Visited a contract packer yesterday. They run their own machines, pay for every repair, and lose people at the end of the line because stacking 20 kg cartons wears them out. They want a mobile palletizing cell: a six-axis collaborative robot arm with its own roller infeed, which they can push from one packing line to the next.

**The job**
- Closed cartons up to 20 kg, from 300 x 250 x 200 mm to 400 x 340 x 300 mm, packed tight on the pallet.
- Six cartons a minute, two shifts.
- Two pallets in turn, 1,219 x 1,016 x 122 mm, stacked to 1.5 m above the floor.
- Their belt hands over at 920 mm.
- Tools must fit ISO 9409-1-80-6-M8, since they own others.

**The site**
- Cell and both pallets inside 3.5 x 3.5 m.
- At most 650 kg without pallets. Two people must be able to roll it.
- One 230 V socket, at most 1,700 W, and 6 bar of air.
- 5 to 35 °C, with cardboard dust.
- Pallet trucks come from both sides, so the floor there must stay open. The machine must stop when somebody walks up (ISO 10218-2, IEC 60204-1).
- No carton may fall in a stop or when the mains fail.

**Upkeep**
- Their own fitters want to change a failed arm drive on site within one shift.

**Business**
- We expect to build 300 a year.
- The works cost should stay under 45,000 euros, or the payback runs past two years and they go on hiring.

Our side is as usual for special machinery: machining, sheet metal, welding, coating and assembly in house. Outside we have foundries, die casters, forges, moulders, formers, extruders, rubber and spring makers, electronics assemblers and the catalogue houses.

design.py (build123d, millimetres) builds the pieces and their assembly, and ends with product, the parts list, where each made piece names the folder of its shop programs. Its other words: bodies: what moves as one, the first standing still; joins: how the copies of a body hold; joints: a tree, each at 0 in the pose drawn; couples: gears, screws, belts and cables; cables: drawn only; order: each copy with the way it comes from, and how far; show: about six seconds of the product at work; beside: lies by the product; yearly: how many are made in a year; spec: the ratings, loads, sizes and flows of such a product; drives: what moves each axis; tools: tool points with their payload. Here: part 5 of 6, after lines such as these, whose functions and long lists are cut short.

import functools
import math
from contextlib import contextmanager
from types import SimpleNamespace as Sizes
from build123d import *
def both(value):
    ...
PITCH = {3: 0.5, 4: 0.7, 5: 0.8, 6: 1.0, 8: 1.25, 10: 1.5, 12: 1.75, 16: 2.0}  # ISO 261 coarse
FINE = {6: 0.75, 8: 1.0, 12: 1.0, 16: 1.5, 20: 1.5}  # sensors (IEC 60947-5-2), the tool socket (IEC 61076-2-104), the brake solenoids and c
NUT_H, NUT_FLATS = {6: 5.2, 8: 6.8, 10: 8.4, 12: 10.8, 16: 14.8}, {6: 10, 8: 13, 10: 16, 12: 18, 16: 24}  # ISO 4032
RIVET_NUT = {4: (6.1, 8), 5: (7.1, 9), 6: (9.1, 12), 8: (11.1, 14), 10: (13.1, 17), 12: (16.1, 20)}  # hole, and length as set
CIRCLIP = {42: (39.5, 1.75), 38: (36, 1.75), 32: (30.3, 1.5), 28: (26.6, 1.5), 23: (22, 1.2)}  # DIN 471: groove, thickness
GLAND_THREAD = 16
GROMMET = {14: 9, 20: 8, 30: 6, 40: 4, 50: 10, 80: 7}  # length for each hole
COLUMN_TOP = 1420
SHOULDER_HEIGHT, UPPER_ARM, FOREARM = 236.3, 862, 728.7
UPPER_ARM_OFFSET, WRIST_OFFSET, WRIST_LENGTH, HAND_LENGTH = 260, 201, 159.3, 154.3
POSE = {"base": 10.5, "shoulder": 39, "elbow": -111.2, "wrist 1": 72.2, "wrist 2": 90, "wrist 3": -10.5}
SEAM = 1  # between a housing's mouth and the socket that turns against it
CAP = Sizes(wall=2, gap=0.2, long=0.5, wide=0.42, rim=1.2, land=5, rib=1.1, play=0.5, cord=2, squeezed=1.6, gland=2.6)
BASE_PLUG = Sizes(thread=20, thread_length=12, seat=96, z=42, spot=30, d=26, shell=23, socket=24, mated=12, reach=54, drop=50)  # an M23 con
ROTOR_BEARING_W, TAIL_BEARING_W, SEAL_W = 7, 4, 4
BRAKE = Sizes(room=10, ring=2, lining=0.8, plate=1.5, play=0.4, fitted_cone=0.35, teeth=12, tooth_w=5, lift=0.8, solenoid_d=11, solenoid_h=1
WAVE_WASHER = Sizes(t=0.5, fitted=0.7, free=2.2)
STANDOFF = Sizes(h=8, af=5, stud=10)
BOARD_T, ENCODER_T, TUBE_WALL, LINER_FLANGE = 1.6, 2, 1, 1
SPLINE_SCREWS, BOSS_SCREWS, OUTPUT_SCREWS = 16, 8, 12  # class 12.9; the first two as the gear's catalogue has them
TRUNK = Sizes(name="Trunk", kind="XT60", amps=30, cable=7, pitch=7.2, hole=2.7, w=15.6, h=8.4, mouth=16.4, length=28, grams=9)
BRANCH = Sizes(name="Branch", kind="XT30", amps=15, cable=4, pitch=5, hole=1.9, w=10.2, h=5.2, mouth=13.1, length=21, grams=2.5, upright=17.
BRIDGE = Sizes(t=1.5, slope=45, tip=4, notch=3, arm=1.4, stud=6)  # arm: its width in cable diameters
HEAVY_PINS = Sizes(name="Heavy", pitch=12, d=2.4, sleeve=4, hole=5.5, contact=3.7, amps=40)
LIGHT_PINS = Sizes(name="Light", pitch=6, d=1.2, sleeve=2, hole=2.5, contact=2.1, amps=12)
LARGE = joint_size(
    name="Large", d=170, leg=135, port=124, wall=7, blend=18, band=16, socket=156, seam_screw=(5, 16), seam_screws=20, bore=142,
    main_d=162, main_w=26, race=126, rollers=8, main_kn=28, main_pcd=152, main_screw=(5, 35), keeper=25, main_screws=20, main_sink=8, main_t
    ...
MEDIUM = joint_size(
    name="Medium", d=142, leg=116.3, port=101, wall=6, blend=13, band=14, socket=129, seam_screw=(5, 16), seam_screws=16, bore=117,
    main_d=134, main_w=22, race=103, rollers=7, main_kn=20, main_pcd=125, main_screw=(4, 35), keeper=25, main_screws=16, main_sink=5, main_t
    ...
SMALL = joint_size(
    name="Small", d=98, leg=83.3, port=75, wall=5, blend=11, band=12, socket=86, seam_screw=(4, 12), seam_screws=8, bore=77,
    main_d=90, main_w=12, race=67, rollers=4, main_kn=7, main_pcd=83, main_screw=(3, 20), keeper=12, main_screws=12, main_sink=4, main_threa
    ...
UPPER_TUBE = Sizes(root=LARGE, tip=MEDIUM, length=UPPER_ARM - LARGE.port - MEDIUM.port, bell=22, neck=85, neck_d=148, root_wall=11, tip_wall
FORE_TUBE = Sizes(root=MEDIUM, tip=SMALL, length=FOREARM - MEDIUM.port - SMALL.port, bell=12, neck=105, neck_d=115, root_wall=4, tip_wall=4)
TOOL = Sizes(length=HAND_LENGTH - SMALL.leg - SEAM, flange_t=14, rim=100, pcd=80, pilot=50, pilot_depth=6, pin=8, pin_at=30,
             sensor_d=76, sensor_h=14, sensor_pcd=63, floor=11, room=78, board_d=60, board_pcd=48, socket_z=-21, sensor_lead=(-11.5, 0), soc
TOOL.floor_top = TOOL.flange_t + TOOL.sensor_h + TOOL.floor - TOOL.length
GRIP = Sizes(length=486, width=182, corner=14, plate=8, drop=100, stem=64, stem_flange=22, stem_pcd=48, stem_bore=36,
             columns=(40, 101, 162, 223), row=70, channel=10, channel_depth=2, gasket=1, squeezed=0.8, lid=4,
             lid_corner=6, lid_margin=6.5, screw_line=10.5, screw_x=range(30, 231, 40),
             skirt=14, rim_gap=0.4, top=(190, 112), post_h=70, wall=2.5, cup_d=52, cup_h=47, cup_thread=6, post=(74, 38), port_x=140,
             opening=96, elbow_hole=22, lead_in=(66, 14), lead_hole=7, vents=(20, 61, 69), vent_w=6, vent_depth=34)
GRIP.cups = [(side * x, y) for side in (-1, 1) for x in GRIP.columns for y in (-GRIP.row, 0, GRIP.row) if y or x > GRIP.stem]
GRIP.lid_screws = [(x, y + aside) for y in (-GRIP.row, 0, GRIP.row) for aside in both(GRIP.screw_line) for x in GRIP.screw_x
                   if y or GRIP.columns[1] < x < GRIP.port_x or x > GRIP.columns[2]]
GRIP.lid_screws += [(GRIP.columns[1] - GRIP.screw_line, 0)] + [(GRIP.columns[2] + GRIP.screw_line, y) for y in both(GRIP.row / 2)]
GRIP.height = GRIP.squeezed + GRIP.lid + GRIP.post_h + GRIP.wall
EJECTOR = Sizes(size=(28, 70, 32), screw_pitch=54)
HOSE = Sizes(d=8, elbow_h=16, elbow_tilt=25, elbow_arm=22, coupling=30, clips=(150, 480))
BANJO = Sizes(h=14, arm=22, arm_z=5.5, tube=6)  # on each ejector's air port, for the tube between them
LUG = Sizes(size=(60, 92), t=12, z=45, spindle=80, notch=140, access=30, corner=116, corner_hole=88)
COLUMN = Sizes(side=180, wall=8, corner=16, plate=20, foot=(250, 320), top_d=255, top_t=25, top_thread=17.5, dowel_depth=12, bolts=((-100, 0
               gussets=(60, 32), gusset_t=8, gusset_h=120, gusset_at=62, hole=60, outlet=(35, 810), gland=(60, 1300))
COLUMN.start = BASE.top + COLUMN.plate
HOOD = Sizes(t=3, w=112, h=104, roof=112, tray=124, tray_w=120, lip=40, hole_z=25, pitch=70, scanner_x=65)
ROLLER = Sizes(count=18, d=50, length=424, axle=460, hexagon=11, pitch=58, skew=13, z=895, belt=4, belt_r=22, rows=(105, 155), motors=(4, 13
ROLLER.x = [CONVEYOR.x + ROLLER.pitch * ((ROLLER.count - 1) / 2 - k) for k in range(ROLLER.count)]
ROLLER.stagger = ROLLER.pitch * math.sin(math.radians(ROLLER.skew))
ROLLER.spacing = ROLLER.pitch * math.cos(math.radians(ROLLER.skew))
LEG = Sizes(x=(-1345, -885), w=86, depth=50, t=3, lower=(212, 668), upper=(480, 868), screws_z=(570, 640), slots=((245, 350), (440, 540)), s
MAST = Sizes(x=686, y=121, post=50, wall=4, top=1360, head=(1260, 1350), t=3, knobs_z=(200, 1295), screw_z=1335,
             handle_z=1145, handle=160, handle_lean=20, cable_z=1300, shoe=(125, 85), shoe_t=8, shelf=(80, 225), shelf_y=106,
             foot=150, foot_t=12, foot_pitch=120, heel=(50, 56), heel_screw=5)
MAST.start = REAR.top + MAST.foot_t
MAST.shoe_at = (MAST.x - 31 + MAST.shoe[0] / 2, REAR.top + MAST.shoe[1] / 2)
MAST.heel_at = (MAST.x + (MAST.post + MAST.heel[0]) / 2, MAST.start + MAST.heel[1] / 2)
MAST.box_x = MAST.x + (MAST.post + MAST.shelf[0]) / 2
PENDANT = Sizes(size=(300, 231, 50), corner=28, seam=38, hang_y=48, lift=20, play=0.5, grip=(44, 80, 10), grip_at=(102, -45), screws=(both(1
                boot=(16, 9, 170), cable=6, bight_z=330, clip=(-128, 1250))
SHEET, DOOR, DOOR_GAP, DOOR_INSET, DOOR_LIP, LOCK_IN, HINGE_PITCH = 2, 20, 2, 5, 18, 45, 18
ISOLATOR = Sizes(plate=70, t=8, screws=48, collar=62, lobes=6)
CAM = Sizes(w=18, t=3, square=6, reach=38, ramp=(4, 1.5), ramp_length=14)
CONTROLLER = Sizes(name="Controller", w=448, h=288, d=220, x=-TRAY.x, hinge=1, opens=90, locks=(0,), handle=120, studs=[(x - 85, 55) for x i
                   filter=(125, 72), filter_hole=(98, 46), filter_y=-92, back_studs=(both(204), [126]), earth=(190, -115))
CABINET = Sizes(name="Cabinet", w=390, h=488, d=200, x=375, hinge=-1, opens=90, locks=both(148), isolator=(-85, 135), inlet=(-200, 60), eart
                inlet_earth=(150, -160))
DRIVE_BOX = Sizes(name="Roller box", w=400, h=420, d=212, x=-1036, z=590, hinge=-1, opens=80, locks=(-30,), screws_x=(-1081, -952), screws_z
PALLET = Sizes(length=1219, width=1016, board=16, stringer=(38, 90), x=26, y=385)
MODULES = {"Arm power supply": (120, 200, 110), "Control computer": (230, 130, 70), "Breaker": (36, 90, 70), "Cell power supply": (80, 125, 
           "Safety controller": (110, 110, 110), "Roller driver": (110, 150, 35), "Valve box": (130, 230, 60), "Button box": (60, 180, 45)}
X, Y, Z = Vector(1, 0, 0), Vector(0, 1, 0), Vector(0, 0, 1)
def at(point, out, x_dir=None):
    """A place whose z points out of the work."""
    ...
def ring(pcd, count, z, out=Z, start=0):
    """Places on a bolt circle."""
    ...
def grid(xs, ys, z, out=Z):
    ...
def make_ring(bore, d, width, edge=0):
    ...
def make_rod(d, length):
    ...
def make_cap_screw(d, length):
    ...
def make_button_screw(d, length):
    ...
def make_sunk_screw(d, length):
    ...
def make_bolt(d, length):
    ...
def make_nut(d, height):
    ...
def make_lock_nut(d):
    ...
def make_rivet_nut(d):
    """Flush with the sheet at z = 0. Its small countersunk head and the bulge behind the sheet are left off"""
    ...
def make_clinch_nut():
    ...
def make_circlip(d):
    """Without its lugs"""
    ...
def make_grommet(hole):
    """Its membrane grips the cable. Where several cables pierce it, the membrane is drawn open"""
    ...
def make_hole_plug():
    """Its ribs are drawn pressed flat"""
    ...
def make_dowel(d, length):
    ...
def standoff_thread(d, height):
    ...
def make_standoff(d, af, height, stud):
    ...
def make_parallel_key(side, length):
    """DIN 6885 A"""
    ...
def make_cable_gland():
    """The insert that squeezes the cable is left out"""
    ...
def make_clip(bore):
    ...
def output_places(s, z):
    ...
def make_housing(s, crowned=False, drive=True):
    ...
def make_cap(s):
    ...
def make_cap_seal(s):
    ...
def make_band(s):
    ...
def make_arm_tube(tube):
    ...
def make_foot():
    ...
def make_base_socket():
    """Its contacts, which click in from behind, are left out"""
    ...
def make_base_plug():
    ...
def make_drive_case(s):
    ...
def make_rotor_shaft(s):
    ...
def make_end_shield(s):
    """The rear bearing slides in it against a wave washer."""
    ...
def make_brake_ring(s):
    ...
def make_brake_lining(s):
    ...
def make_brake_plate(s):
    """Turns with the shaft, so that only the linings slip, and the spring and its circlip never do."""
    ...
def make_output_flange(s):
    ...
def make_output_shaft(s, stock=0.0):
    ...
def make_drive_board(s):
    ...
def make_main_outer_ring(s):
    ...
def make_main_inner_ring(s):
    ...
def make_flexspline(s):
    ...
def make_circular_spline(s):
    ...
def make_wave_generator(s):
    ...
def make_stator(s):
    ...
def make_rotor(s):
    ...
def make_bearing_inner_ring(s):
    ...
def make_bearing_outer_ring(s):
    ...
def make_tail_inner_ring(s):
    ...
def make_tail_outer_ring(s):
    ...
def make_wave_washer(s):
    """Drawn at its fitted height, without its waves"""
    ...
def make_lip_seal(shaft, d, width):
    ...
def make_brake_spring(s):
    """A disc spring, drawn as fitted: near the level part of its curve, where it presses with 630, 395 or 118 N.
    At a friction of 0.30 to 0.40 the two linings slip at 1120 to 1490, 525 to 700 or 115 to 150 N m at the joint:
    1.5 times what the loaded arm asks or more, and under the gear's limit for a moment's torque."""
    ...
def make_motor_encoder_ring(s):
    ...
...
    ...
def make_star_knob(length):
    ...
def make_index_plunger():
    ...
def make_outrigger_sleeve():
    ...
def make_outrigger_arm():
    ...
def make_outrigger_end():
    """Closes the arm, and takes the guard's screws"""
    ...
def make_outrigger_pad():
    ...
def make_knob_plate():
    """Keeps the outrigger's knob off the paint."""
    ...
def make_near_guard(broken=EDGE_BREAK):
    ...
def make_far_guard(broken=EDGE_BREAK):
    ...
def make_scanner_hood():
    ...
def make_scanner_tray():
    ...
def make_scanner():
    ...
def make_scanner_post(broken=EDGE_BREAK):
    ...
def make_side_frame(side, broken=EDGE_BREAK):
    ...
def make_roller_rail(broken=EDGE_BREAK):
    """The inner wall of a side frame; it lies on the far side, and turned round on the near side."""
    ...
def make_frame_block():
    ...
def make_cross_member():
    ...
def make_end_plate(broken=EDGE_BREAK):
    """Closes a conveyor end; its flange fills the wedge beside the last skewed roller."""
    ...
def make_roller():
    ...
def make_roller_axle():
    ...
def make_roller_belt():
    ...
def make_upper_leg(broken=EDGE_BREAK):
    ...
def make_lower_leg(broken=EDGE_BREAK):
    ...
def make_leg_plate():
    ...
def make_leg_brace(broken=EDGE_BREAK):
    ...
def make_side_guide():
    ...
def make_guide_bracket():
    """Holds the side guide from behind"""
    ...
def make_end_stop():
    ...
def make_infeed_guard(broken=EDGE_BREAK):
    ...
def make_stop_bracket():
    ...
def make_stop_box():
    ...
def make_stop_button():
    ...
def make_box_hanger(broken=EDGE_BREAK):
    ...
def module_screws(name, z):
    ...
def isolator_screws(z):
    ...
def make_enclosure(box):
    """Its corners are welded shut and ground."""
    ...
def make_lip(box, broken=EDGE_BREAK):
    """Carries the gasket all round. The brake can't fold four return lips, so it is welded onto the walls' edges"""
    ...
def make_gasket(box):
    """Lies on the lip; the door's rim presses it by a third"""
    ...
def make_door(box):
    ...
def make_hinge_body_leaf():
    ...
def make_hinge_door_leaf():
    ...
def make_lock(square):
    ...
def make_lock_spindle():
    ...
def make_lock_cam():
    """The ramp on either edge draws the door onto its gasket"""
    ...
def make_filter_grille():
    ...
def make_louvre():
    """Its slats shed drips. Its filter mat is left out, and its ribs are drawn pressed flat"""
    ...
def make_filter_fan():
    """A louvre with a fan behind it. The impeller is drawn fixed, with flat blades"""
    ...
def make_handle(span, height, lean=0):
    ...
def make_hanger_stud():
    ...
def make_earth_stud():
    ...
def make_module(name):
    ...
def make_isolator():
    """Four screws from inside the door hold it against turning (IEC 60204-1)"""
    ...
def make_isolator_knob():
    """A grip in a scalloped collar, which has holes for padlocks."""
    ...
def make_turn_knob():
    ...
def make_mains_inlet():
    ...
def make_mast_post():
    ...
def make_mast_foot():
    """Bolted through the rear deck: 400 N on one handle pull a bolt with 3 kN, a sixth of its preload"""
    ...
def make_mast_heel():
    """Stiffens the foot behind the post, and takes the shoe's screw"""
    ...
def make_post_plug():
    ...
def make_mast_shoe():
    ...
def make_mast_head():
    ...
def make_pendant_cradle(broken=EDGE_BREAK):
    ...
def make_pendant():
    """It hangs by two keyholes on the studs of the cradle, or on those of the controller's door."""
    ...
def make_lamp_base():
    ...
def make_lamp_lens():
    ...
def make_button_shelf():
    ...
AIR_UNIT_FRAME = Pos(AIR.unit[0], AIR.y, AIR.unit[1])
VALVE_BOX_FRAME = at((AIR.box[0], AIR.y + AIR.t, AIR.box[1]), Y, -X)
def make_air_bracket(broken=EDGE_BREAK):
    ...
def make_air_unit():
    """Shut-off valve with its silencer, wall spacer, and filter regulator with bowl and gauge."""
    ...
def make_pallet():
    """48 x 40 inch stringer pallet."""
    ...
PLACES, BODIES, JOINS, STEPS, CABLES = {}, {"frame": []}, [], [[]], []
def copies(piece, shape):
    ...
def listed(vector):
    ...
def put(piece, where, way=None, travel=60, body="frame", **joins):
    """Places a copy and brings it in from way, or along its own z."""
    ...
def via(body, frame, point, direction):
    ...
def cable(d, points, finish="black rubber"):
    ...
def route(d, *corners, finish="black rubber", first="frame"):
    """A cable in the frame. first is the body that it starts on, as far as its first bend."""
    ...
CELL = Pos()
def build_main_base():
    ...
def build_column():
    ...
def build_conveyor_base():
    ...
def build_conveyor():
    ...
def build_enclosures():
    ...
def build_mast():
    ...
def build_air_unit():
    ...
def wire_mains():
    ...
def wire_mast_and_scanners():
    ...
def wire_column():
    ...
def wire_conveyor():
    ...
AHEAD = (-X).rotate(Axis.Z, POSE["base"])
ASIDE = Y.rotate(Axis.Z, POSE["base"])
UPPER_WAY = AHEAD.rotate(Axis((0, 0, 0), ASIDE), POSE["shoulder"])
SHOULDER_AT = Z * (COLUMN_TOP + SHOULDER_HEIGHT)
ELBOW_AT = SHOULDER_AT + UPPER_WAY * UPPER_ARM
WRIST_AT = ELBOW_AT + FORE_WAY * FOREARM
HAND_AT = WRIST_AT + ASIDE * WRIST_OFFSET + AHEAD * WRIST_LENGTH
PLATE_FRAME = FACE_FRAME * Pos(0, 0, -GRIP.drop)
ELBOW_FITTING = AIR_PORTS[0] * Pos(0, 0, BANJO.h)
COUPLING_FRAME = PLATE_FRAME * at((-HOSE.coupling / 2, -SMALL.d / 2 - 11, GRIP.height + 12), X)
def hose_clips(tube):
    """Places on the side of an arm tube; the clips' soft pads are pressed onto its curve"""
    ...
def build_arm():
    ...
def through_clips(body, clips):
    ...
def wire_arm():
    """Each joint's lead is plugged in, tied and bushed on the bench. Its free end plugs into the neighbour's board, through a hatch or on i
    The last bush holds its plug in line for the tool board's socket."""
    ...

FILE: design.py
def dress_hose():
    """The air hose from the valve box along the arm to the first ejector"""
    here = lambda body, point, way: via(body, CELL, point, way)
    clipped = lambda body, tube: through_clips(body, hose_clips(tube))
    shoulder, wrist, outlet = SHOULDER_AT + ASIDE * UPPER_ARM_OFFSET, WRIST_AT + ASIDE * WRIST_OFFSET, ELBOW_FITTING * elbow_outlet()
    port, inlet = (AIR_UNIT_FRAME * Pos(65, -38)).position, (VALVE_BOX_FRAME * Pos(-MODULES["Valve box"][0] / 2, -5, 30)).position
    route(HOSE.d, port, port + X * 28, (port.X + 28, inlet.Y, inlet.Z), inlet, finish="black plastic")
    large, small, under = LARGE.d / 2 + 14, SMALL.d / 2 + 14, UPPER_WAY.cross(ASIDE)
    cable(HOSE.d, [via("frame", VALVE_BOX_FRAME, (40, MODULES["Valve box"][1] / 2, 35), Y), here("frame", (115, 140, 1270), Z + Y / 2 - X / 4),
                   here("frame", (85, 175, COLUMN_TOP), Z), here("turret", SHOULDER_AT + ASIDE * 140 - AHEAD * large - Z * 20, ASIDE + Z / 3),
                   here("upper arm", shoulder - UPPER_WAY * large, ASIDE), here("upper arm", shoulder + ASIDE * large, UPPER_WAY), *clipped("upper arm", UPPER_TUBE),
                   here("upper arm", ELBOW_AT + ASIDE * UPPER_ARM_OFFSET - UPPER_WAY * 170 + under * 86, UPPER_WAY / 4 - ASIDE), *clipped("forearm", FORE_TUBE),
                   here("wrist", wrist - ASIDE * 55 - AHEAD * small + Z * 15, ASIDE), here("wrist", wrist + ASIDE * small, AHEAD),
                   here("hand", HAND_AT + ASIDE * (small + 20) - AHEAD * 60 - Z * 80, -Z), via("tool", PLATE_FRAME, (85, 0, GRIP.height + 25), -Y),
                   via("tool", COUPLING_FRAME, (0, 0, HOSE.coupling), -Z), via("tool", COUPLING_FRAME, (0, 0, 0), -Z),
                   via("tool", PLATE_FRAME, (-64, -28, GRIP.height + 12), Y - X), via("tool", outlet, (0, 0, 0), -Z), via("tool", outlet, (0, 0, -12), -Z)], "black plastic")


build_main_base()
build_enclosures()
build_column()
build_air_unit()
build_mast()
build_conveyor_base()
build_conveyor()
build_arm()
PALLETS = [put("Pallet", Pos(PALLET.x, side * (PALLET.y + PALLET.width / 2)), Z, 200) for side in (-1, 1)]
wire_mains()
wire_mast_and_scanners()
wire_column()
wire_conveyor()
wire_arm()
dress_hose()


# ================================================================ the list of pieces
BLACK, YELLOW, GREY, BLUE, SLATE = "#2b2b2d paint", "#f2dc1e paint", "#808284 paint", "#79a9d8 plastic", "#6f7b84 paint"
STEEL, ALUMINIUM, CASTING = "mild steel S235", "aluminium 6061-T6", "aluminium A356"


def made(names, material, finish, **words):
    return {name: {"folder": name.lower().replace(" ", "_"), "material": material, "finish": finish, **words} for name in names.split(", ")}


def bought(what, finish, grams, *threads, **words):
    return {"bought": what, "finish": finish, "grams": grams, **({"threads": sum(threads, [])} if threads else {}), **words}


def threaded(places, d, depth, male=False, pitch=None):
    return [{"male": male, "d": d, "pitch": pitch or PITCH[d], "from": listed(p.position), "to": listed((p * Pos(0, 0, -depth)).position)} for p in places]


def stud(d, length, pitch=None):
    return threaded([CELL], d, length, True, pitch)


def plug_coupling(male):
    return threaded([Pos(0, 0, BASE_PLUG.socket)], BASE_PLUG.shell, BASE_PLUG.mated, male, 1)


def joint_pieces(s):
    n, g = s.name, s.grams
    motor, gear = f"frameless servo motor {s.stator}x{s.stack} with terminal pins, {s.motor}", f"strain wave reducer set CSG-{s.gear}-{s.ratio}-2A"
    main = f"sealed crossed roller output bearing {s.main_d}x{s.main_w}, {s.rollers} mm rollers on {s.race} mm, C {s.main_kn} kN, made to order"
    ball = f"ball bearing {s.bearing_name}-2RS C3 {s.shaft}x{s.bearing}x{ROTOR_BEARING_W}"
    tail = f"ball bearing {s.tail_name}-2RS C3 {s.tube}x{s.tail}x{TAIL_BEARING_W}"
    solenoid = f"tubular pull solenoid with return spring and hardened {s.pin} mm pin, 12 V 2 W"
    return {
        **made(f"{n} drive case", *(("ductile iron", "steel") if s is LARGE else (ALUMINIUM, "aluminium"))),
        **made(f"{n} end shield", ALUMINIUM, "aluminium"),
        **made(f"{n} output flange", "aluminium 7075-T6", "aluminium"),
        **made(f"{n} rotor shaft", "steel C45", "steel"),
        **made(f"{n} brake ring, {n} brake plate", "spring steel", "steel"),
        **made(f"{n} output shaft, {n} harness bridge", "stainless steel 304", "stainless steel"),
        **made(f"{n} drive board", "FR4", "green plastic"),
        **made(f"{n} seam band", "rubber EPDM", "black rubber"),
        f"{n} cap seal": {"bought": f"ORING {s.hatch - 1}x{CAP.cord}"},
        **made(f"{n} cap", "ASA", BLUE),
        f"{n} stator": bought(motor, "copper", g["stator"]),
        f"{n} rotor": bought(motor, "blackened steel", g["rotor"]),
        f"{n} circular spline": bought(gear, "steel", g["spline"]),
        f"{n} flexspline": bought(gear, "steel", g["flex"]),
        f"{n} wave generator": bought(gear, "steel", g["wave"]),
        f"{n} main outer ring": bought(main, "steel", g["outer"]),
        f"{n} main inner ring": bought(main, "steel", g["inner"], threaded(output_places(s, -SEAM), s.out_screw[0], s.seat + SEAM),
                                       threaded(ring(s.boss_pcd, BOSS_SCREWS, s.seat), s.boss_screw[0], s.seat + SEAM)),
        f"{n} bearing outer ring": bought(ball, "steel", round(0.6 * g["bearing"])),
        f"{n} bearing inner ring": bought(ball, "steel", round(0.4 * g["bearing"])),
        f"{n} tail outer ring": bought(tail, "steel", round(0.6 * g["tail"])),
        f"{n} tail inner ring": bought(tail, "steel", round(0.4 * g["tail"])),
        f"{n} wave washer": bought(f"wave washer {s.bearing - 6}x{s.bearing - 0.6}x{WAVE_WASHER.t} FREE {WAVE_WASHER.free}", "blackened steel", 1.5, material="spring steel"),
        f"{n} inner seal": bought("lip seal G {}x{}x{}".format(s.tube, *s.inner_seal), "black rubber", 2, material="rubber NBR"),
        f"{n} shaft seal": bought(f"lip seal G {s.shaft}x{s.seal}x{SEAL_W}", "black rubber", 3, material="rubber NBR"),
        f"{n} brake spring": bought(f"disc spring {s.spring_d}x{s.brake_bore}x{s.spring_t} FREE {s.spring_t + s.spring_cone:g}, made to order", "blackened steel",
                                    round(9 * s.spring_t ** 2, 1), material="spring steel"),
        f"{n} brake lining": bought(f"slip clutch friction washer {s.spring_d}x{s.brake_bore}x{BRAKE.lining}, friction 0.30 to 0.40", "brown plastic", round(s.spring_d / 40, 1),
                                    material="phenolic laminate"),
        f"{n} shaft key": bought("parallel key DIN 6885 A {0}x{0}x{1}".format(*s.key), "steel", round(s.key[0] ** 2 * s.key[1] / 135, 1), material="steel C45"),
        f"{n} harness bush": bought(f"split strain relief bush for a {s.tube - 2 * TUBE_WALL} mm hole and {s.shaft_plug.cable} mm cable", "black rubber", round(s.tube ** 2 / 300, 1), material="TPU"),
        f"{n} brake solenoid": bought(solenoid, "zinc steel", 10, stud(s.pin_thread, BRAKE.thread, FINE[s.pin_thread])),
        f"{n} brake pin": bought(solenoid, "steel", round(s.pin ** 2 / 8, 1)),
        **{f"Circlip {d}": bought(f"circlip DIN 471 {d}x{CIRCLIP[d][1]}", "blackened steel", round(d * d / 280), material="spring steel", flexible=True) for d in (s.nose, s.hub)},
        f"{n} motor encoder ring": bought(f"magnetic encoder ring on a steel hub, bore {s.shaft}", "dark grey plastic", s.shaft // 4),
        f"{n} output encoder ring": bought(f"magnetic nonius encoder ring on a steel hub, bore {s.tube}", "dark grey plastic", s.tube // 3),
        f"{n} cable sleeve": bought(f"flanged PTFE liner for a {s.tube - 2} mm bore", "white plastic", s.tube, material="PTFE"),
    }


def standard_screws():
    standards = {"Cap screw": "ISO4762", "Button screw": "ISO7380", "Sunk screw": "ISO10642", "Bolt": "ISO4017", "Nut": "ISO4032",
                 "Lock nut": "ISO7040", "Washer": "ISO7089", "Dowel": "ISO2338"}
    kinds = {name: name.rpartition(" ") for name in PLACES}
    return {name: {"bought": f"{standards[kind]} {size}", "finish": "zinc steel"} for name, (kind, _, size) in kinds.items() if kind in standards}


def module(name, what, finish, grams):
    return {name: bought(what, finish, grams, threaded(module_screws(name, 0), 4, 9))}


PIECES = {
    **joint_pieces(LARGE), **joint_pieces(MEDIUM), **joint_pieces(SMALL), **standard_screws(),
    **made("Base housing, Shoulder housing, Elbow housing, Forearm elbow, Wrist housing, Hand housing", CASTING, GREY),
    **made("Upper arm tube, Forearm tube", CASTING, "aluminium"),
    **made("Foot, Tool housing, Gripper plate, Side guide, End stop", ALUMINIUM, "aluminium"),
    **made("Gripper stem", ALUMINIUM, BLACK),
    **made("Tool flange", "aluminium 7075-T6", "aluminium"),
    **made("Tool board", "FR4", "green plastic"),
    **made("Gripper lid", "aluminium 5052-H32", "aluminium"),
    **made("Gripper gasket", "rubber EPDM", "black rubber"),
    **made("Gripper cover", "ABS", "#2b2b2d plastic"),
    **made("Base deck, Base rib, Fork channel, Column pad, Ballast plate, Foot lug, Rear deck, Rear spine, Mast shoe, Tray", STEEL, BLACK),
    **made("Column, Column foot, Long gusset, Short gusset, Air bracket, Mast post, Mast foot, Mast heel, Mast head, Pendant cradle, Button shelf", STEEL, BLACK),
    **made("Conveyor base, Joining plate, Near wing, Far wing, Access cover, Conveyor plate, Outrigger sleeve, Outrigger arm, Outrigger pad", STEEL, BLACK),
    **made("Near frame, Far frame, Roller rail, Frame block, Cross member, End plate, Upper leg, Lower leg, Leg plate, Leg brace", STEEL, BLACK),
    **made("Infeed guard, Stop bracket, Box hanger, Guide bracket, Wing tie, Duct cover, Duct cheek, Outrigger end, Corner lug", STEEL, BLACK),
    **made("Near guard, Far guard, Scanner hood, Scanner tray, Scanner post", STEEL, YELLOW),
    **made("Cabinet body, Cabinet lip, Cabinet door, Roller box body, Roller box lip, Roller box door", "steel DC01", BLACK),
    **made("Controller body, Controller lip, Controller door", "steel DC01", SLATE),
    **made("Lock cam, Knob plate", STEEL, "zinc steel"),
    **made("Column top, Pallet stop", "stainless steel 304", "stainless steel"),
    "Light band": bought("silicone LED status band 24 V 3 W", "#c9ccce plastic", 25, material="silicone"),
    "Board standoff": bought("hexagon standoff M3x8, male-female", "brass", 2, stud(3, STANDOFF.stud), threaded([Pos(0, 0, STANDOFF.h)], 3, 6)),
    **{f"Bridge standoff {h}": bought(f"hexagon standoff M3x{h}, male-female", "brass", h / 5, stud(3, BRIDGE.stud), threaded([Pos(0, 0, h)], 3, standoff_thread(3, h)))
       for h in (LARGE.bridge_h, SMALL.bridge_h)},
    **{f"{p.name} cable tie": bought("cable tie 100x2.5, heat stabilised", "black plastic", 0.2, material="PA6", flexible=True) for p in (TRUNK, BRANCH)},
    **{f"Cable clip {d}": bought(f"self-adhesive clip for {d} mm cable", "black plastic", 3, material="TPU") for d in (TRUNK.cable, PENDANT.cable, BRANCH.cable)},
    "Cable gland": {"bought": f"GLAND M{GLAND_THREAD}", "finish": "black plastic"},
    "Base socket": bought("keyed M23 hybrid panel socket, M20x1.5, 2 power contacts 48 V 30 A, earth and 4 signal contacts", "steel", 55,
                          stud(BASE_PLUG.thread, BASE_PLUG.thread_length, FINE[BASE_PLUG.thread]), plug_coupling(male=True)),
    "Base plug": bought("keyed M23 hybrid angled plug with locking ring and cable clamp, 48 V 30 A", "steel", 140, plug_coupling(male=False)),
    **{f"{p.name} motor contact": bought(f"solder-in socket contact for a {p.d} mm pin, {p.amps} A", "brass", round(p.d / 10, 2)) for p in (HEAVY_PINS, LIGHT_PINS)},
    **{f"{p.name} connector": bought(f"keyed board socket {p.kind}PW with its plug, {p.amps} A, {2 * p.amps} A peak", "yellow plastic", p.grams) for p in (TRUNK, BRANCH)},
    "Upright connector": bought(f"keyed board socket {BRANCH.kind}UPB with its plug, {BRANCH.amps} A", "yellow plastic", BRANCH.grams),
    "Encoder head": bought("two-track magnetic encoder read head 3.3 V", "black plastic", 1),
    "Force sensor": bought("six-axis force and torque sensor 76x14, 5 V", "aluminium", 190, threaded(sensor_places(TOOL.sensor_h, Z) + sensor_places(0, -Z), 5, TOOL.sensor_h)),
    "Tool socket": bought("M8x1 panel socket, 8 pins, 24 V 2 A", "steel", 8, stud(8, 10, FINE[8])),
    "Suction cup": bought("bellows suction cup 52 mm, polyurethane, M6 fitting with sealing washer and self-closing flow valve", "#2f8f2a plastic", 28,
                          threaded([Pos(0, 0, 6)], GRIP.cup_thread, 6, True)),
    "Ejector": bought("multistage vacuum ejector with flange seal, normally open air valve, non-return valve, blow-off, filter, silencer and vacuum switch, 24 V 3 W",
                      "dark grey plastic", 140, threaded([Pos(0, 0, EJECTOR.size[2])], 10, 9)),
    "Cover post": bought("hexagon standoff M4x70, male-female", "aluminium", 9, stud(4, 10), threaded([Pos(0, 0, GRIP.post_h)], 4, 8)),
    "Hose elbow": bought("push-in elbow M10 for 8 mm hose", "black plastic", 15, stud(10, 7)),
    "Banjo tee": bought("push-in banjo M10 for 6 mm tube, with an M10 port on top", "steel", 16, stud(10, 7), threaded([Pos(0, 0, BANJO.h)], 10, 8)),
    "Banjo elbow": bought("push-in banjo M10 for 6 mm tube", "steel", 18, stud(10, 7)),
    "Hose coupling": bought("quick coupling for 8 mm hose", "steel", 30),

    "Hose clip": bought("self-adhesive clip for 8 mm hose", "black plastic", 3, material="TPU"),
    **{f"Rivet nut M{d}": bought(f"knurled steel rivet nut M{d}, small countersunk head", "zinc steel", round((hole ** 2 - d ** 2) * length / 180, 1),
                                 threaded([at((0, 0, -length), -Z)], d, d + 1)) for d, (hole, length) in RIVET_NUT.items()},
    **{f"Grommet {hole}": bought(f"membrane grommet with cable grip for a {hole} mm hole", "black rubber", hole // 8, material="rubber EPDM") for hole in GROMMET},
    "Edge strip": bought("self-adhesive angle edge strip, cut to length", "black rubber", 9, material="rubber EPDM"),
    "Clinch nut": {"bought": "CLINCH M6"},
    "Panel nut": {"bought": "ISO4035 M16x1.5"},  # with this pitch it is ISO 8675
    "Leg stud": {"bought": "ROD M16x100"},
    "Levelling foot": bought("levelling foot M12x65 with hexagon socket, 50 mm non-slip pad", "zinc steel", 175, threaded([Pos(0, 0, LUG.spindle)], 12, LUG.spindle - 22, True)),
    "Hole plug": bought("ribbed plug for a 30 mm hole", "#2b2b2d plastic", 4, material="LDPE"),
    **{f"Castor {part}": bought("swivel castor 100 mm with a brake pedal that does not swivel, 250 kg", finish, grams)
       for part, finish, grams in (("plate", "zinc steel", 400), ("fork", "zinc steel", 350), ("wheel", "light grey plastic", 200))},
    "Pallet sensor": bought("diffuse photoelectric sensor M12x1, 24 V", "black plastic", 25, stud(12, 30, FINE[12])),
    "Photo eye": bought("diffuse photoelectric sensor M6x0.75, 24 V", "red plastic", 3, stud(6, 12, FINE[6])),
    "Star knob": bought("star knob 50 mm, M10x18", "black plastic", 70, stud(10, 18)),
    "Long star knob": bought("star knob 50 mm, M10x30", "black plastic", 77, stud(10, 30)),
    "Index plunger": bought("indexing plunger M16, 8 mm pin", "stainless steel", 110, stud(16, 9)),
    "Scanner": bought("safety laser scanner 275 degrees, 24 V 4 W", "black plastic", 670, threaded(grid([0], both(HOOD.pitch / 2), 0, -Z), 4, 9)),
    "Roller": bought("grooved conveyor roller 50x424 on ball bearings, spring-loaded 11 mm hexagon axle", "zinc steel", 850),
    "Roller axle": bought("grooved conveyor roller 50x424 on ball bearings, spring-loaded 11 mm hexagon axle", "steel", 380),
    "Motor roller": bought("grooved motor roller 50x424 with gearbox, 24 V 35 W", "zinc steel", 1700),
    "Motor roller axle": bought("grooved motor roller 50x424 with gearbox, 24 V 35 W", "steel", 400),
    "Roller belt": bought("endless round belt 4x230, polyurethane", "black rubber", 4, material="TPU"),
    "Stop box": bought("two-channel emergency stop button in a shrouded box, 24 V", "yellow plastic", 160, threaded(grid(both(35), [0], 0, -Z), 4, 9)),
    "Stop button": bought("two-channel emergency stop button in a shrouded box, 24 V", "red plastic", 30),
    "Hinge body leaf": bought("enclosure hinge 56x30", "blackened steel", 25),
    "Hinge door leaf": bought("enclosure hinge 56x30", "blackened steel", 20),
    "Door lock": bought("quarter-turn lock M16", "black plastic", 35, stud(16, 20, 1.5)),
    "Round door lock": bought("quarter-turn lock M16", "dark grey plastic", 35, stud(16, 20, 1.5)),
    "Lock spindle": bought("quarter-turn lock M16", "zinc steel", 14, threaded([at((0, 0, 0.3 - DOOR - DOOR_GAP - SHEET - CAM.t), -Z)], 4, 9.7)),
    **{f"{box.name} gasket": bought("self-adhesive closed-cell foam strip 10x3, cut to length", "black rubber", 7, material="foam") for box in (CONTROLLER, CABINET, DRIVE_BOX)},
    "Controller louvre": bought("push-in inlet louvre 135x140 with filter mat, grey", "#6f7b84 plastic", 110, material="ABS"),
    "Cabinet louvre": bought("push-in outlet louvre 135x140 with filter mat, black", "#2b2b2d plastic", 110, material="ABS"),
    "Filter fan": bought("push-in exhaust filter fan 135x140, 24 V 8 W, 55 m3/h through its filters", "#6f7b84 plastic", 310, material="ABS"),
    "Filter grille": bought("air filter grille 125x72", "dark grey plastic", 30),
    "Controller handle": bought("bow handle 120 mm, M6", "black plastic", 55, threaded(grid(both(CONTROLLER.handle / 2), [0], 0, -Z), 6, 14)),
    "Mast handle": bought("inclined bow handle 160 mm, M6", "black plastic", 85, threaded(grid(both(MAST.handle / 2), [0], 0, -Z), 6, 14)),
    "Hanger stud": bought("pendant hanger button M4", "steel", 20, stud(4, 8)),
    "Isolator": bought("rotary mains isolator switch for four-hole mounting, 2 poles, 230 V 20 A", "yellow plastic", 110, threaded(isolator_screws(0), 4, ISOLATOR.t - 1)),
    "Isolator knob": bought("rotary mains isolator switch for four-hole mounting, 2 poles, 230 V 20 A", "red plastic", 30),
    "Mains inlet": bought("panel plug 7/8 inch, 2 poles and earth, 230 V 12 A", "black plastic", 20, stud(16, 14, 1.5)),
    "Earth stud": bought("earthing weld stud M4 with nuts, toothed washer and ring terminal", "zinc steel", 3, material=STEEL),
    "Post plug": bought("ribbed square tube plug 50x50", "black plastic", 15, material="LDPE"),
    "Lamp base": bought("LED status lamp 60 mm, 24 V 3 W", "aluminium", 110, stud(16, 14, 1.5)),
    "Lamp lens": bought("LED status lamp 60 mm, 24 V 3 W", "white plastic", 50),
    "Pendant": bought("12 inch teach pendant with stop button and enabling switch, 12 V", "dark grey plastic", 1800),
    "Air unit": bought("air preparation unit G1/4: shut-off valve and filter regulator, 10 bar", "light grey paint", 750),
    "Air shut off knob": bought("air preparation unit G1/4: shut-off valve and filter regulator, 10 bar", "red plastic", 30),
    **module("Arm power supply", "enclosed power supply with fan, 230 V to 48 V 1500 W", "aluminium", 2600),
    **module("Control computer", "robot control computer with safety board, brake chopper, 48 V 30 A fuse and delayed contactors", "aluminium", 1700),
    **module("Breaker", "circuit breaker with earth terminal, 2 poles, 230 V 10 A", "light grey plastic", 220),
    **module("Cell power supply", "enclosed power supply 230 V to 24 V 240 W", "aluminium", 900),
    **module("Safety controller", "safety controller with I/O, 24 V", "yellow plastic", 500),
    **module("Roller driver", "motor roller driver card 24 V 5 A", "light grey plastic", 250),
    **module("Valve box", "valve box, normally open, with pressure switch, 24 V", BLACK, 1200),
    **module("Button box", "push-button station, 3 buttons, 24 V", "light grey plastic", 300),
    "Pallet": bought("stringer pallet 48x40 inch", "pine", 17000, material="pine", prop=True),
}


def carry(turn, reach, height, spin=0, tilt=0):
    """The six axes' values that hold the tool face at this reach and height."""
    out, up = reach - WRIST_LENGTH, height + HAND_LENGTH - SHOULDER_AT.Z
    elbow = -math.acos((out ** 2 + up ** 2 - UPPER_ARM ** 2 - FOREARM ** 2) / (2 * UPPER_ARM * FOREARM))
    shoulder = math.atan2(up, out) - math.atan2(FOREARM * math.sin(elbow), UPPER_ARM + FOREARM * math.cos(elbow))
    angles = {"shoulder": shoulder, "elbow": elbow, "wrist 1": -shoulder - elbow}
    return {"base": turn, **{axis: round(math.degrees(a) - POSE[axis], 1) for axis, a in angles.items()}, "wrist 2": tilt, "wrist 3": spin}


def feed(turns):
    return {f"roller {k + 1}": 360 * turns for k in ROLLER.motors}


if __name__ == "__main__":
    assembly = Compound(children=[
        *copies("Base deck", make_base_deck()),  # Base deck
        *copies("Earth stud", make_earth_stud()),  # Earth stud
        *copies("Column pad", make_column_pad()),  # Column pad
        *copies("Base rib", make_base_rib()),  # Base rib
        *copies("Fork channel", make_fork_channel()),  # Fork channel
        *copies("Ballast plate", make_ballast_plate()),  # Ballast plate
        *copies("Foot lug", make_foot_lug()),  # Foot lug
        *copies("Rear deck", make_rear_deck()),  # Rear deck
        *copies("Rear spine", make_rear_spine()),  # Rear spine
        *copies("Mast shoe", make_mast_shoe()),  # Mast shoe
        *copies("Edge strip", make_edge_strip()),  # Edge strip
        *copies("Grommet 30", make_grommet(30)),  # Grommet 30
        *copies("Grommet 14", make_grommet(14)),  # Grommet 14
        *copies("Levelling foot", make_levelling_foot()),  # Levelling foot
        *copies("Nut M12", make_nut(12, NUT_H[12])),  # Nut M12
        *copies("Castor plate", make_castor_plate()),  # Castor plate
        *copies("Castor fork", make_castor_fork()),  # Castor fork
        *copies("Castor wheel", make_castor_wheel()),  # Castor wheel
        *copies("Button screw M8x20", make_button_screw(8, 20)),  # Button screw M8x20
        *copies("Lock nut M8", make_lock_nut(8)),  # Lock nut M8
        *copies("Pallet sensor", make_barrel(12, 30, 15, 6)),  # Pallet sensor
        *copies("Rivet nut M6", make_rivet_nut(6)),  # Rivet nut M6
        *copies("Pallet stop", make_pallet_stop()),  # Pallet stop
        *copies("Sunk screw M6x20", make_sunk_screw(6, 20)),  # Sunk screw M6x20
        *copies("Rivet nut M8", make_rivet_nut(8)),  # Rivet nut M8
        *copies("Tray", make_tray()),  # Tray
        *copies("Controller body", make_enclosure(CONTROLLER)),  # Controller body
        *copies("Controller louvre", make_louvre()),  # Controller louvre
        *copies("Controller lip", make_lip(CONTROLLER)),  # Controller lip
        *copies("Controller gasket", make_gasket(CONTROLLER)),  # Controller gasket
        *copies("Arm power supply", make_module("Arm power supply")),  # Arm power supply
        *copies("Button screw M4x8", make_button_screw(4, 8)),  # Button screw M4x8
        *copies("Control computer", make_module("Control computer")),  # Control computer
        *copies("Controller handle", make_handle(CONTROLLER.handle, 42)),  # Controller handle
        *copies("Button screw M6x12", make_button_screw(6, 12)),  # Button screw M6x12
        *copies("Rivet nut M4", make_rivet_nut(4)),  # Rivet nut M4
        *copies("Filter grille", make_filter_grille()),  # Filter grille
        *copies("Filter fan", make_filter_fan()),  # Filter fan
        *copies("Button screw M4x12", make_button_screw(4, 12)),  # Button screw M4x12
        *copies("Button screw M6x16", make_button_screw(6, 16)),  # Button screw M6x16
        *copies("Grommet 80", make_grommet(80)),  # Grommet 80
        *copies("Controller door", make_door(CONTROLLER)),  # Controller door
        *copies("Door lock", make_lock(square=True)),  # Door lock
        *copies("Round door lock", make_lock(square=False)),  # Round door lock
        *copies("Lock spindle", make_lock_spindle()),  # Lock spindle
        *copies("Panel nut", make_nut(16, 8)),  # Panel nut
        *copies("Lock cam", make_lock_cam()),  # Lock cam
        *copies("Hanger stud", make_hanger_stud()),  # Hanger stud
        *copies("Hinge body leaf", make_hinge_body_leaf()),  # Hinge body leaf
        *copies("Hinge door leaf", make_hinge_door_leaf()),  # Hinge door leaf
        *copies("Button screw M4x16", make_button_screw(4, 16)),  # Button screw M4x16
        *copies("Cabinet body", make_enclosure(CABINET)),  # Cabinet body
        *copies("Cabinet louvre", make_louvre()),  # Cabinet louvre
        *copies("Cabinet lip", make_lip(CABINET)),  # Cabinet lip
        *copies("Cabinet gasket", make_gasket(CABINET)),  # Cabinet gasket
        *copies("Breaker", make_module("Breaker")),  # Breaker
        *copies("Cell power supply", make_module("Cell power supply")),  # Cell power supply
        *copies("Safety controller", make_module("Safety controller")),  # Safety controller
        *copies("Mains inlet", make_mains_inlet()),  # Mains inlet
        *copies("Cabinet door", make_door(CABINET)),  # Cabinet door
        *copies("Isolator", make_isolator()),  # Isolator
        *copies("Isolator knob", make_isolator_knob()),  # Isolator knob
        *copies("Column foot", make_column_foot()),  # Column foot
        *copies("Column", make_column()),  # Column
        *copies("Long gusset", make_gusset(COLUMN.gussets[0])),  # Long gusset
        *copies("Short gusset", make_gusset(COLUMN.gussets[1])),  # Short gusset
        *copies("Column top", make_column_top()),  # Column top
        *copies("Grommet 20", make_grommet(20)),  # Grommet 20
        *copies("Cable gland", make_cable_gland()),  # Cable gland
        *copies("Washer M12", make_ring(13, 24, 2.5)),  # Washer M12
        *copies("Bolt M12x45", make_bolt(12, 45)),  # Bolt M12x45
        *copies("Dowel 8x20", make_dowel(8, 20)),  # Dowel 8x20
        *copies("Air bracket", make_air_bracket()),  # Air bracket
        *copies("Valve box", make_module("Valve box")),  # Valve box
        *copies("Air unit", make_air_unit()),  # Air unit
        *copies("Air shut off knob", make_turn_knob()),  # Air shut off knob
        *copies("Mast post", make_mast_post()),  # Mast post
        *copies("Mast foot", make_mast_foot()),  # Mast foot
        *copies("Mast heel", make_mast_heel()),  # Mast heel
        *copies("Lock nut M10", make_lock_nut(10)),  # Lock nut M10
        *copies("Rivet nut M10", make_rivet_nut(10)),  # Rivet nut M10
        *copies("Post plug", make_post_plug()),  # Post plug
        *copies("Mast handle", make_handle(MAST.handle, 62, MAST.handle_lean)),  # Mast handle
        *copies("Cap screw M6x16", make_cap_screw(6, 16)),  # Cap screw M6x16
        *copies("Button shelf", make_button_shelf()),  # Button shelf
        *copies("Button box", make_module("Button box")),  # Button box
        *copies("Mast head", make_mast_head()),  # Mast head
        *copies("Pendant cradle", make_pendant_cradle()),  # Pendant cradle
        *copies("Button screw M8x25", make_button_screw(8, 25)),  # Button screw M8x25
        *copies("Long star knob", make_star_knob(30)),  # Long star knob
        *copies("Lamp base", make_lamp_base()),  # Lamp base
        *copies("Lamp lens", make_lamp_lens()),  # Lamp lens
        *copies("Pendant", make_pendant()),  # Pendant
        *copies("Cable clip 6", make_clip(PENDANT.cable)),  # Cable clip 6
        *copies("Scanner post", make_scanner_post()),  # Scanner post
        *copies("Scanner hood", make_scanner_hood()),  # Scanner hood
        *copies("Scanner tray", make_scanner_tray()),  # Scanner tray
        *copies("Clinch nut", make_clinch_nut()),  # Clinch nut
        *copies("Scanner", make_scanner()),  # Scanner
        *copies("Conveyor base", make_conveyor_base()),  # Conveyor base
        *copies("Joining plate", make_joining_plate()),  # Joining plate
        *copies("Wing tie", make_wing_tie()),  # Wing tie
        *copies("Near wing", make_near_wing()),  # Near wing
        *copies("Far wing", make_far_wing()),  # Far wing
        *copies("Corner lug", make_corner_lug()),  # Corner lug
        *copies("Bolt M12x20", make_bolt(12, 20)),  # Bolt M12x20
        *copies("Hole plug", make_hole_plug()),  # Hole plug
        *copies("Duct cover", make_duct_cover()),  # Duct cover
        *copies("Duct cheek", make_duct_cheek()),  # Duct cheek
        *copies("Access cover", make_access_cover()),  # Access cover
        *copies("Outrigger sleeve", make_outrigger_sleeve()),  # Outrigger sleeve
        *copies("Outrigger pad", make_outrigger_pad()),  # Outrigger pad
        *copies("Knob plate", make_knob_plate()),  # Knob plate
        *copies("Star knob", make_star_knob(18)),  # Star knob
        *copies("Outrigger arm", make_outrigger_arm()),  # Outrigger arm
        *copies("Outrigger end", make_outrigger_end()),  # Outrigger end
        *copies("Near guard", make_near_guard()),  # Near guard
        *copies("Far guard", make_far_guard()),  # Far guard
        *copies("Rivet nut M12", make_rivet_nut(12)),  # Rivet nut M12
        *copies("Conveyor plate", make_conveyor_plate()),  # Conveyor plate
        *copies("Grommet 50", make_grommet(50)),  # Grommet 50
        *copies("Bolt M12x30", make_bolt(12, 30)),  # Bolt M12x30
        *copies("Index plunger", make_index_plunger()),  # Index plunger
        *copies("Leg stud", make_rod(16, LEG.stud)),  # Leg stud
        *copies("Nut M16", make_nut(16, NUT_H[16])),  # Nut M16
        *copies("Far frame", make_side_frame(1)),  # Far frame
        *copies("Roller rail", make_roller_rail()),  # Roller rail
        *copies("Frame block", make_frame_block()),  # Frame block
        *copies("Upper leg", make_upper_leg()),  # Upper leg
        *copies("Stop bracket", make_stop_bracket()),  # Stop bracket
        *copies("Photo eye", make_barrel(6, 12, 10, 2)),  # Photo eye
        *copies("Roller axle", make_roller_axle()),  # Roller axle
        *copies("Roller", make_roller()),  # Roller
        *copies("Motor roller axle", make_roller_axle()),  # Motor roller axle
        *copies("Motor roller", make_roller()),  # Motor roller
        *copies("Roller belt", make_roller_belt()),  # Roller belt
        *copies("Near frame", make_side_frame(-1)),  # Near frame
        *copies("Cross member", make_cross_member()),  # Cross member
        *copies("End plate", make_end_plate()),  # End plate
        *copies("Infeed guard", make_infeed_guard()),  # Infeed guard
        *copies("Guide bracket", make_guide_bracket()),  # Guide bracket
        *copies("Side guide", make_side_guide()),  # Side guide
        *copies("Rivet nut M5", make_rivet_nut(5)),  # Rivet nut M5
        *copies("End stop", make_end_stop()),  # End stop
        *copies("Button screw M5x45", make_button_screw(5, 45)),  # Button screw M5x45
        *copies("Box hanger", make_box_hanger()),  # Box hanger
        *copies("Roller box body", make_enclosure(DRIVE_BOX)),  # Roller box body
        *copies("Roller box lip", make_lip(DRIVE_BOX)),  # Roller box lip
        *copies("Roller box gasket", make_gasket(DRIVE_BOX)),  # Roller box gasket
        *copies("Grommet 40", make_grommet(40)),  # Grommet 40
        *copies("Roller driver", make_module("Roller driver")),  # Roller driver
        *copies("Lock nut M6", make_lock_nut(6)),  # Lock nut M6
        *copies("Roller box door", make_door(DRIVE_BOX)),  # Roller box door
        *copies("Stop box", make_stop_box()),  # Stop box
        *copies("Stop button", make_stop_button()),  # Stop button
        *copies("Lower leg", make_lower_leg()),  # Lower leg
        *copies("Leg plate", make_leg_plate()),  # Leg plate
        *copies("Leg brace", make_leg_brace()),  # Leg brace
        *copies("Foot", make_foot()),  # Foot
        *copies("Base socket", make_base_socket()),  # Base socket
        *copies("Base plug", make_base_plug()),  # Base plug
        *copies("Cap screw M10x35", make_cap_screw(10, 35)),  # Cap screw M10x35
        *copies("Large seam band", make_band(LARGE)),  # Large seam band
        *copies("Base housing", make_housing(LARGE, crowned=True)),  # Base housing
        *copies("Large drive case", make_drive_case(LARGE)),  # Large drive case
        *copies("Large shaft seal", make_lip_seal(LARGE.shaft, LARGE.seal, SEAL_W)),  # Large shaft seal
        *copies("Large inner seal", make_lip_seal(LARGE.tube, *LARGE.inner_seal)),  # Large inner seal
        *copies("Large tail outer ring", make_tail_outer_ring(LARGE)),  # Large tail outer ring
        *copies("Large tail inner ring", make_tail_inner_ring(LARGE)),  # Large tail inner ring
        *copies("Large wave washer", make_wave_washer(LARGE)),  # Large wave washer
        *copies("Large bearing outer ring", make_bearing_outer_ring(LARGE)),  # Large bearing outer ring
        *copies("Large bearing inner ring", make_bearing_inner_ring(LARGE)),  # Large bearing inner ring
        *copies("Large stator", make_stator(LARGE)),  # Large stator
        *copies("Large rotor shaft", make_rotor_shaft(LARGE)),  # Large rotor shaft
        *copies("Large rotor", make_rotor(LARGE)),  # Large rotor
        *copies("Large brake ring", make_brake_ring(LARGE)),  # Large brake ring
        *copies("Large brake lining", make_brake_lining(LARGE)),  # Large brake lining
        *copies("Large brake plate", make_brake_plate(LARGE)),  # Large brake plate
        *copies("Large brake spring", make_brake_spring(LARGE)),  # Large brake spring
        *copies("Circlip 42", make_circlip(42)),  # Circlip 42
        *copies("Large end shield", make_end_shield(LARGE)),  # Large end shield
        *copies("Board standoff", make_standoff(3, STANDOFF.af, STANDOFF.h, STANDOFF.stud)),  # Board standoff
        *copies("Heavy motor contact", make_motor_contact(HEAVY_PINS)),  # Heavy motor contact
        *copies("Light motor contact", make_motor_contact(LIGHT_PINS)),  # Light motor contact
        *copies("Trunk connector", make_connector(TRUNK)),  # Trunk connector
        *copies("Branch connector", make_connector(BRANCH)),  # Branch connector
        *copies("Upright connector", make_upright_connector()),  # Upright connector
        *copies("Large brake solenoid", make_brake_solenoid(LARGE)),  # Large brake solenoid
        *copies("Large brake pin", make_brake_pin(LARGE)),  # Large brake pin
        *copies("Large shaft key", make_parallel_key(*LARGE.key)),  # Large shaft key
        *copies("Large wave generator", make_wave_generator(LARGE)),  # Large wave generator
        *copies("Circlip 38", make_circlip(38)),  # Circlip 38
        *copies("Large circular spline", make_circular_spline(LARGE)),  # Large circular spline
        *copies("Cap screw M6x25", make_cap_screw(6, 25)),  # Cap screw M6x25
        *copies("Large main outer ring", make_main_outer_ring(LARGE)),  # Large main outer ring
        *copies("Large main inner ring", make_main_inner_ring(LARGE)),  # Large main inner ring
        *copies("Large flexspline", make_flexspline(LARGE)),  # Large flexspline
        *copies("Cap screw M10x20", make_cap_screw(10, 20)),  # Cap screw M10x20
        *copies("Large cable sleeve", make_cable_sleeve(LARGE)),  # Large cable sleeve
        *copies("Large output shaft", make_output_shaft(LARGE)),  # Large output shaft
        *copies("Cap screw M5x25", make_cap_screw(5, 25)),  # Cap screw M5x25
        *copies("Large motor encoder ring", make_motor_encoder_ring(LARGE)),  # Large motor encoder ring
        *copies("Large output encoder ring", make_output_encoder_ring(LARGE)),  # Large output encoder ring
        *copies("Large drive board", make_drive_board(LARGE)),  # Large drive board
        *copies("Large harness bridge", make_harness_bridge(LARGE)),  # Large harness bridge
        *copies("Large harness bush", make_harness_bush(LARGE)),  # Large harness bush
        *copies("Encoder head", make_encoder_head()),  # Encoder head
        *copies("Cap screw M3x6", make_cap_screw(3, 6)),  # Cap screw M3x6
        *copies("Bridge standoff 15", make_standoff(3, STANDOFF.af, LARGE.bridge_h, BRIDGE.stud)),  # Bridge standoff 15
        *copies("Bridge standoff 6", make_standoff(3, STANDOFF.af, SMALL.bridge_h, BRIDGE.stud)),  # Bridge standoff 6
        *copies("Button screw M3x5", make_button_screw(3, 5)),  # Button screw M3x5
        *copies("Trunk cable tie", make_cable_tie(TRUNK.cable)),  # Trunk cable tie
        *copies("Branch cable tie", make_cable_tie(BRANCH.cable)),  # Branch cable tie
        *copies("Cap screw M5x35", make_cap_screw(5, 35)),  # Cap screw M5x35
        *copies("Dowel 4x12", make_dowel(4, 12)),  # Dowel 4x12
        *copies("Large output flange", make_output_flange(LARGE)),  # Large output flange
        *copies("Cap screw M8x30", make_cap_screw(8, 30)),  # Cap screw M8x30
        *copies("Sunk screw M5x16", make_sunk_screw(5, 16)),  # Sunk screw M5x16
        *copies("Light band", make_band(LARGE)),  # Light band
        *copies("Shoulder housing", make_housing(LARGE)),  # Shoulder housing
        *copies("Upper arm tube", make_arm_tube(UPPER_TUBE)),  # Upper arm tube
        *copies("Cable clip 7", make_clip(TRUNK.cable)),  # Cable clip 7
        *copies("Large cap seal", make_cap_seal(LARGE)),  # Large cap seal
        *copies("Large cap", make_cap(LARGE)),  # Large cap
        *copies("Elbow housing", make_housing(MEDIUM)),  # Elbow housing
        *copies("Medium drive case", make_drive_case(MEDIUM)),  # Medium drive case
        *copies("Medium shaft seal", make_lip_seal(MEDIUM.shaft, MEDIUM.seal, SEAL_W)),  # Medium shaft seal
        *copies("Medium inner seal", make_lip_seal(MEDIUM.tube, *MEDIUM.inner_seal)),  # Medium inner seal
        *copies("Medium tail outer ring", make_tail_outer_ring(MEDIUM)),  # Medium tail outer ring
        *copies("Medium tail inner ring", make_tail_inner_ring(MEDIUM)),  # Medium tail inner ring
        *copies("Medium wave washer", make_wave_washer(MEDIUM)),  # Medium wave washer
        *copies("Medium bearing outer ring", make_bearing_outer_ring(MEDIUM)),  # Medium bearing outer ring
        *copies("Medium bearing inner ring", make_bearing_inner_ring(MEDIUM)),  # Medium bearing inner ring
        *copies("Medium stator", make_stator(MEDIUM)),  # Medium stator
        *copies("Medium rotor shaft", make_rotor_shaft(MEDIUM)),  # Medium rotor shaft
        *copies("Medium rotor", make_rotor(MEDIUM)),  # Medium rotor
        *copies("Medium brake ring", make_brake_ring(MEDIUM)),  # Medium brake ring
        *copies("Medium brake lining", make_brake_lining(MEDIUM)),  # Medium brake lining
        *copies("Medium brake plate", make_brake_plate(MEDIUM)),  # Medium brake plate
        *copies("Medium brake spring", make_brake_spring(MEDIUM)),  # Medium brake spring
        *copies("Circlip 32", make_circlip(32)),  # Circlip 32
        *copies("Medium end shield", make_end_shield(MEDIUM)),  # Medium end shield
        *copies("Medium brake solenoid", make_brake_solenoid(MEDIUM)),  # Medium brake solenoid
        *copies("Medium brake pin", make_brake_pin(MEDIUM)),  # Medium brake pin
        *copies("Medium shaft key", make_parallel_key(*MEDIUM.key)),  # Medium shaft key
        *copies("Medium wave generator", make_wave_generator(MEDIUM)),  # Medium wave generator
        *copies("Circlip 28", make_circlip(28)),  # Circlip 28
        *copies("Medium circular spline", make_circular_spline(MEDIUM)),  # Medium circular spline
        *copies("Medium main outer ring", make_main_outer_ring(MEDIUM)),  # Medium main outer ring
        *copies("Medium main inner ring", make_main_inner_ring(MEDIUM)),  # Medium main inner ring
        *copies("Medium flexspline", make_flexspline(MEDIUM)),  # Medium flexspline
        *copies("Cap screw M8x16", make_cap_screw(8, 16)),  # Cap screw M8x16
        *copies("Medium cable sleeve", make_cable_sleeve(MEDIUM)),  # Medium cable sleeve
        *copies("Medium output shaft", make_output_shaft(MEDIUM)),  # Medium output shaft
        *copies("Cap screw M4x25", make_cap_screw(4, 25)),  # Cap screw M4x25
        *copies("Medium motor encoder ring", make_motor_encoder_ring(MEDIUM)),  # Medium motor encoder ring
        *copies("Medium output encoder ring", make_output_encoder_ring(MEDIUM)),  # Medium output encoder ring
        *copies("Medium drive board", make_drive_board(MEDIUM)),  # Medium drive board
        *copies("Medium harness bridge", make_harness_bridge(MEDIUM)),  # Medium harness bridge
        *copies("Medium harness bush", make_harness_bush(MEDIUM)),  # Medium harness bush
        *copies("Cap screw M4x35", make_cap_screw(4, 35)),  # Cap screw M4x35
        *copies("Medium output flange", make_output_flange(MEDIUM)),  # Medium output flange
        *copies("Medium seam band", make_band(MEDIUM)),  # Medium seam band
        *copies("Medium cap seal", make_cap_seal(MEDIUM)),  # Medium cap seal
        *copies("Medium cap", make_cap(MEDIUM)),  # Medium cap
        *copies("Forearm elbow", make_housing(MEDIUM, drive=False)),  # Forearm elbow
        *copies("Forearm tube", make_arm_tube(FORE_TUBE)),  # Forearm tube
        *copies("Cable clip 4", make_clip(BRANCH.cable)),  # Cable clip 4
        *copies("Wrist housing", make_housing(SMALL)),  # Wrist housing
        *copies("Small drive case", make_drive_case(SMALL)),  # Small drive case
        *copies("Small shaft seal", make_lip_seal(SMALL.shaft, SMALL.seal, SEAL_W)),  # Small shaft seal
        *copies("Small inner seal", make_lip_seal(SMALL.tube, *SMALL.inner_seal)),  # Small inner seal
        *copies("Small tail outer ring", make_tail_outer_ring(SMALL)),  # Small tail outer ring
        *copies("Small tail inner ring", make_tail_inner_ring(SMALL)),  # Small tail inner ring
        *copies("Small wave washer", make_wave_washer(SMALL)),  # Small wave washer
        *copies("Small bearing outer ring", make_bearing_outer_ring(SMALL)),  # Small bearing outer ring
        *copies("Small bearing inner ring", make_bearing_inner_ring(SMALL)),  # Small bearing inner ring
        *copies("Small stator", make_stator(SMALL)),  # Small stator
        *copies("Small rotor shaft", make_rotor_shaft(SMALL)),  # Small rotor shaft
        *copies("Small rotor", make_rotor(SMALL)),  # Small rotor
        *copies("Small brake ring", make_brake_ring(SMALL)),  # Small brake ring
        *copies("Small brake lining", make_brake_lining(SMALL)),  # Small brake lining
        *copies("Small brake plate", make_brake_plate(SMALL)),  # Small brake plate
        *copies("Small brake spring", make_brake_spring(SMALL)),  # Small brake spring
        *copies("Small end shield", make_end_shield(SMALL)),  # Small end shield
        *copies("Small brake solenoid", make_brake_solenoid(SMALL)),  # Small brake solenoid
        *copies("Small brake pin", make_brake_pin(SMALL)),  # Small brake pin
        *copies("Small shaft key", make_parallel_key(*SMALL.key)),  # Small shaft key
        *copies("Small wave generator", make_wave_generator(SMALL)),  # Small wave generator
        *copies("Circlip 23", make_circlip(23)),  # Circlip 23
        *copies("Small circular spline", make_circular_spline(SMALL)),  # Small circular spline
        *copies("Cap screw M3x16", make_cap_screw(3, 16)),  # Cap screw M3x16
        *copies("Small main outer ring", make_main_outer_ring(SMALL)),  # Small main outer ring
        *copies("Small main inner ring", make_main_inner_ring(SMALL)),  # Small main inner ring
        *copies("Small flexspline", make_flexspline(SMALL)),  # Small flexspline
        *copies("Cap screw M5x10", make_cap_screw(5, 10)),  # Cap screw M5x10
        *copies("Small cable sleeve", make_cable_sleeve(SMALL)),  # Small cable sleeve
        *copies("Small output shaft", make_output_shaft(SMALL)),  # Small output shaft
        *copies("Cap screw M3x12", make_cap_screw(3, 12)),  # Cap screw M3x12
        *copies("Small motor encoder ring", make_motor_encoder_ring(SMALL)),  # Small motor encoder ring
        *copies("Small output encoder ring", make_output_encoder_ring(SMALL)),  # Small output encoder ring
        *copies("Small drive board", make_drive_board(SMALL)),  # Small drive board
        *copies("Small harness bridge", make_harness_bridge(SMALL)),  # Small harness bridge
        *copies("Small harness bush", make_harness_bush(SMALL)),  # Small harness bush
        *copies("Cap screw M3x20", make_cap_screw(3, 20)),  # Cap screw M3x20
        *copies("Small output flange", make_output_flange(SMALL)),  # Small output flange

        *copies("Cap screw M4x20", make_cap_screw(4, 20)),  # Cap screw M4x20
        *copies("Sunk screw M4x12", make_sunk_screw(4, 12)),  # Sunk screw M4x12
        *copies("Small seam band", make_band(SMALL)),  # Small seam band
        *copies("Small cap seal", make_cap_seal(SMALL)),  # Small cap seal
        *copies("Small cap", make_cap(SMALL)),  # Small cap
        *copies("Hand housing", make_housing(SMALL, crowned=True)),  # Hand housing
        *copies("Tool housing", make_tool_housing()),  # Tool housing
        *copies("Force sensor", make_force_sensor()),  # Force sensor
        *copies("Cap screw M5x20", make_cap_screw(5, 20)),  # Cap screw M5x20
        *copies("Tool flange", make_tool_flange()),  # Tool flange
        *copies("Cap screw M5x16", make_cap_screw(5, 16)),  # Cap screw M5x16
        *copies("Tool board", make_tool_board()),  # Tool board
        *copies("Tool socket", make_barrel(8, 10, 10, 6)),  # Tool socket
        *copies("Gripper stem", make_gripper_stem()),  # Gripper stem
        *copies("Cap screw M8x35", make_cap_screw(8, 35)),  # Cap screw M8x35
        *copies("Gripper plate", make_gripper_plate()),  # Gripper plate
        *copies("Gripper gasket", make_gripper_gasket()),  # Gripper gasket
        *copies("Gripper lid", make_gripper_lid()),  # Gripper lid
        *copies("Button screw M4x10", make_button_screw(4, 10)),  # Button screw M4x10
        *copies("Ejector", make_ejector()),  # Ejector
        *copies("Cap screw M4x45", make_cap_screw(4, 45)),  # Cap screw M4x45
        *copies("Cover post", make_standoff(4, 7, GRIP.post_h, 10)),  # Cover post
        *copies("Gripper cover", make_gripper_cover()),  # Gripper cover
        *copies("Banjo tee", make_banjo(tee=True)),  # Banjo tee
        *copies("Banjo elbow", make_banjo(tee=False)),  # Banjo elbow
        *copies("Hose elbow", make_hose_elbow()),  # Hose elbow
        *copies("Suction cup", make_suction_cup()),  # Suction cup
        *copies("Cap screw M6x20", make_cap_screw(6, 20)),  # Cap screw M6x20
        *copies("Hose clip", make_clip(HOSE.d + 0.4)),  # Hose clip
        *copies("Hose coupling", make_hose_coupling()),  # Hose coupling
        *copies("Pallet", make_pallet()),  # Pallet
    ])

product = {
    "name": "Mobile cobot palletizing cell",
    "yearly": 300,
    "pieces": PIECES,
    "bodies": BODIES,
    "joins": JOINS,  # every screw of the arm and the gripper also has thread locker, and the caps hold by their O-rings' friction
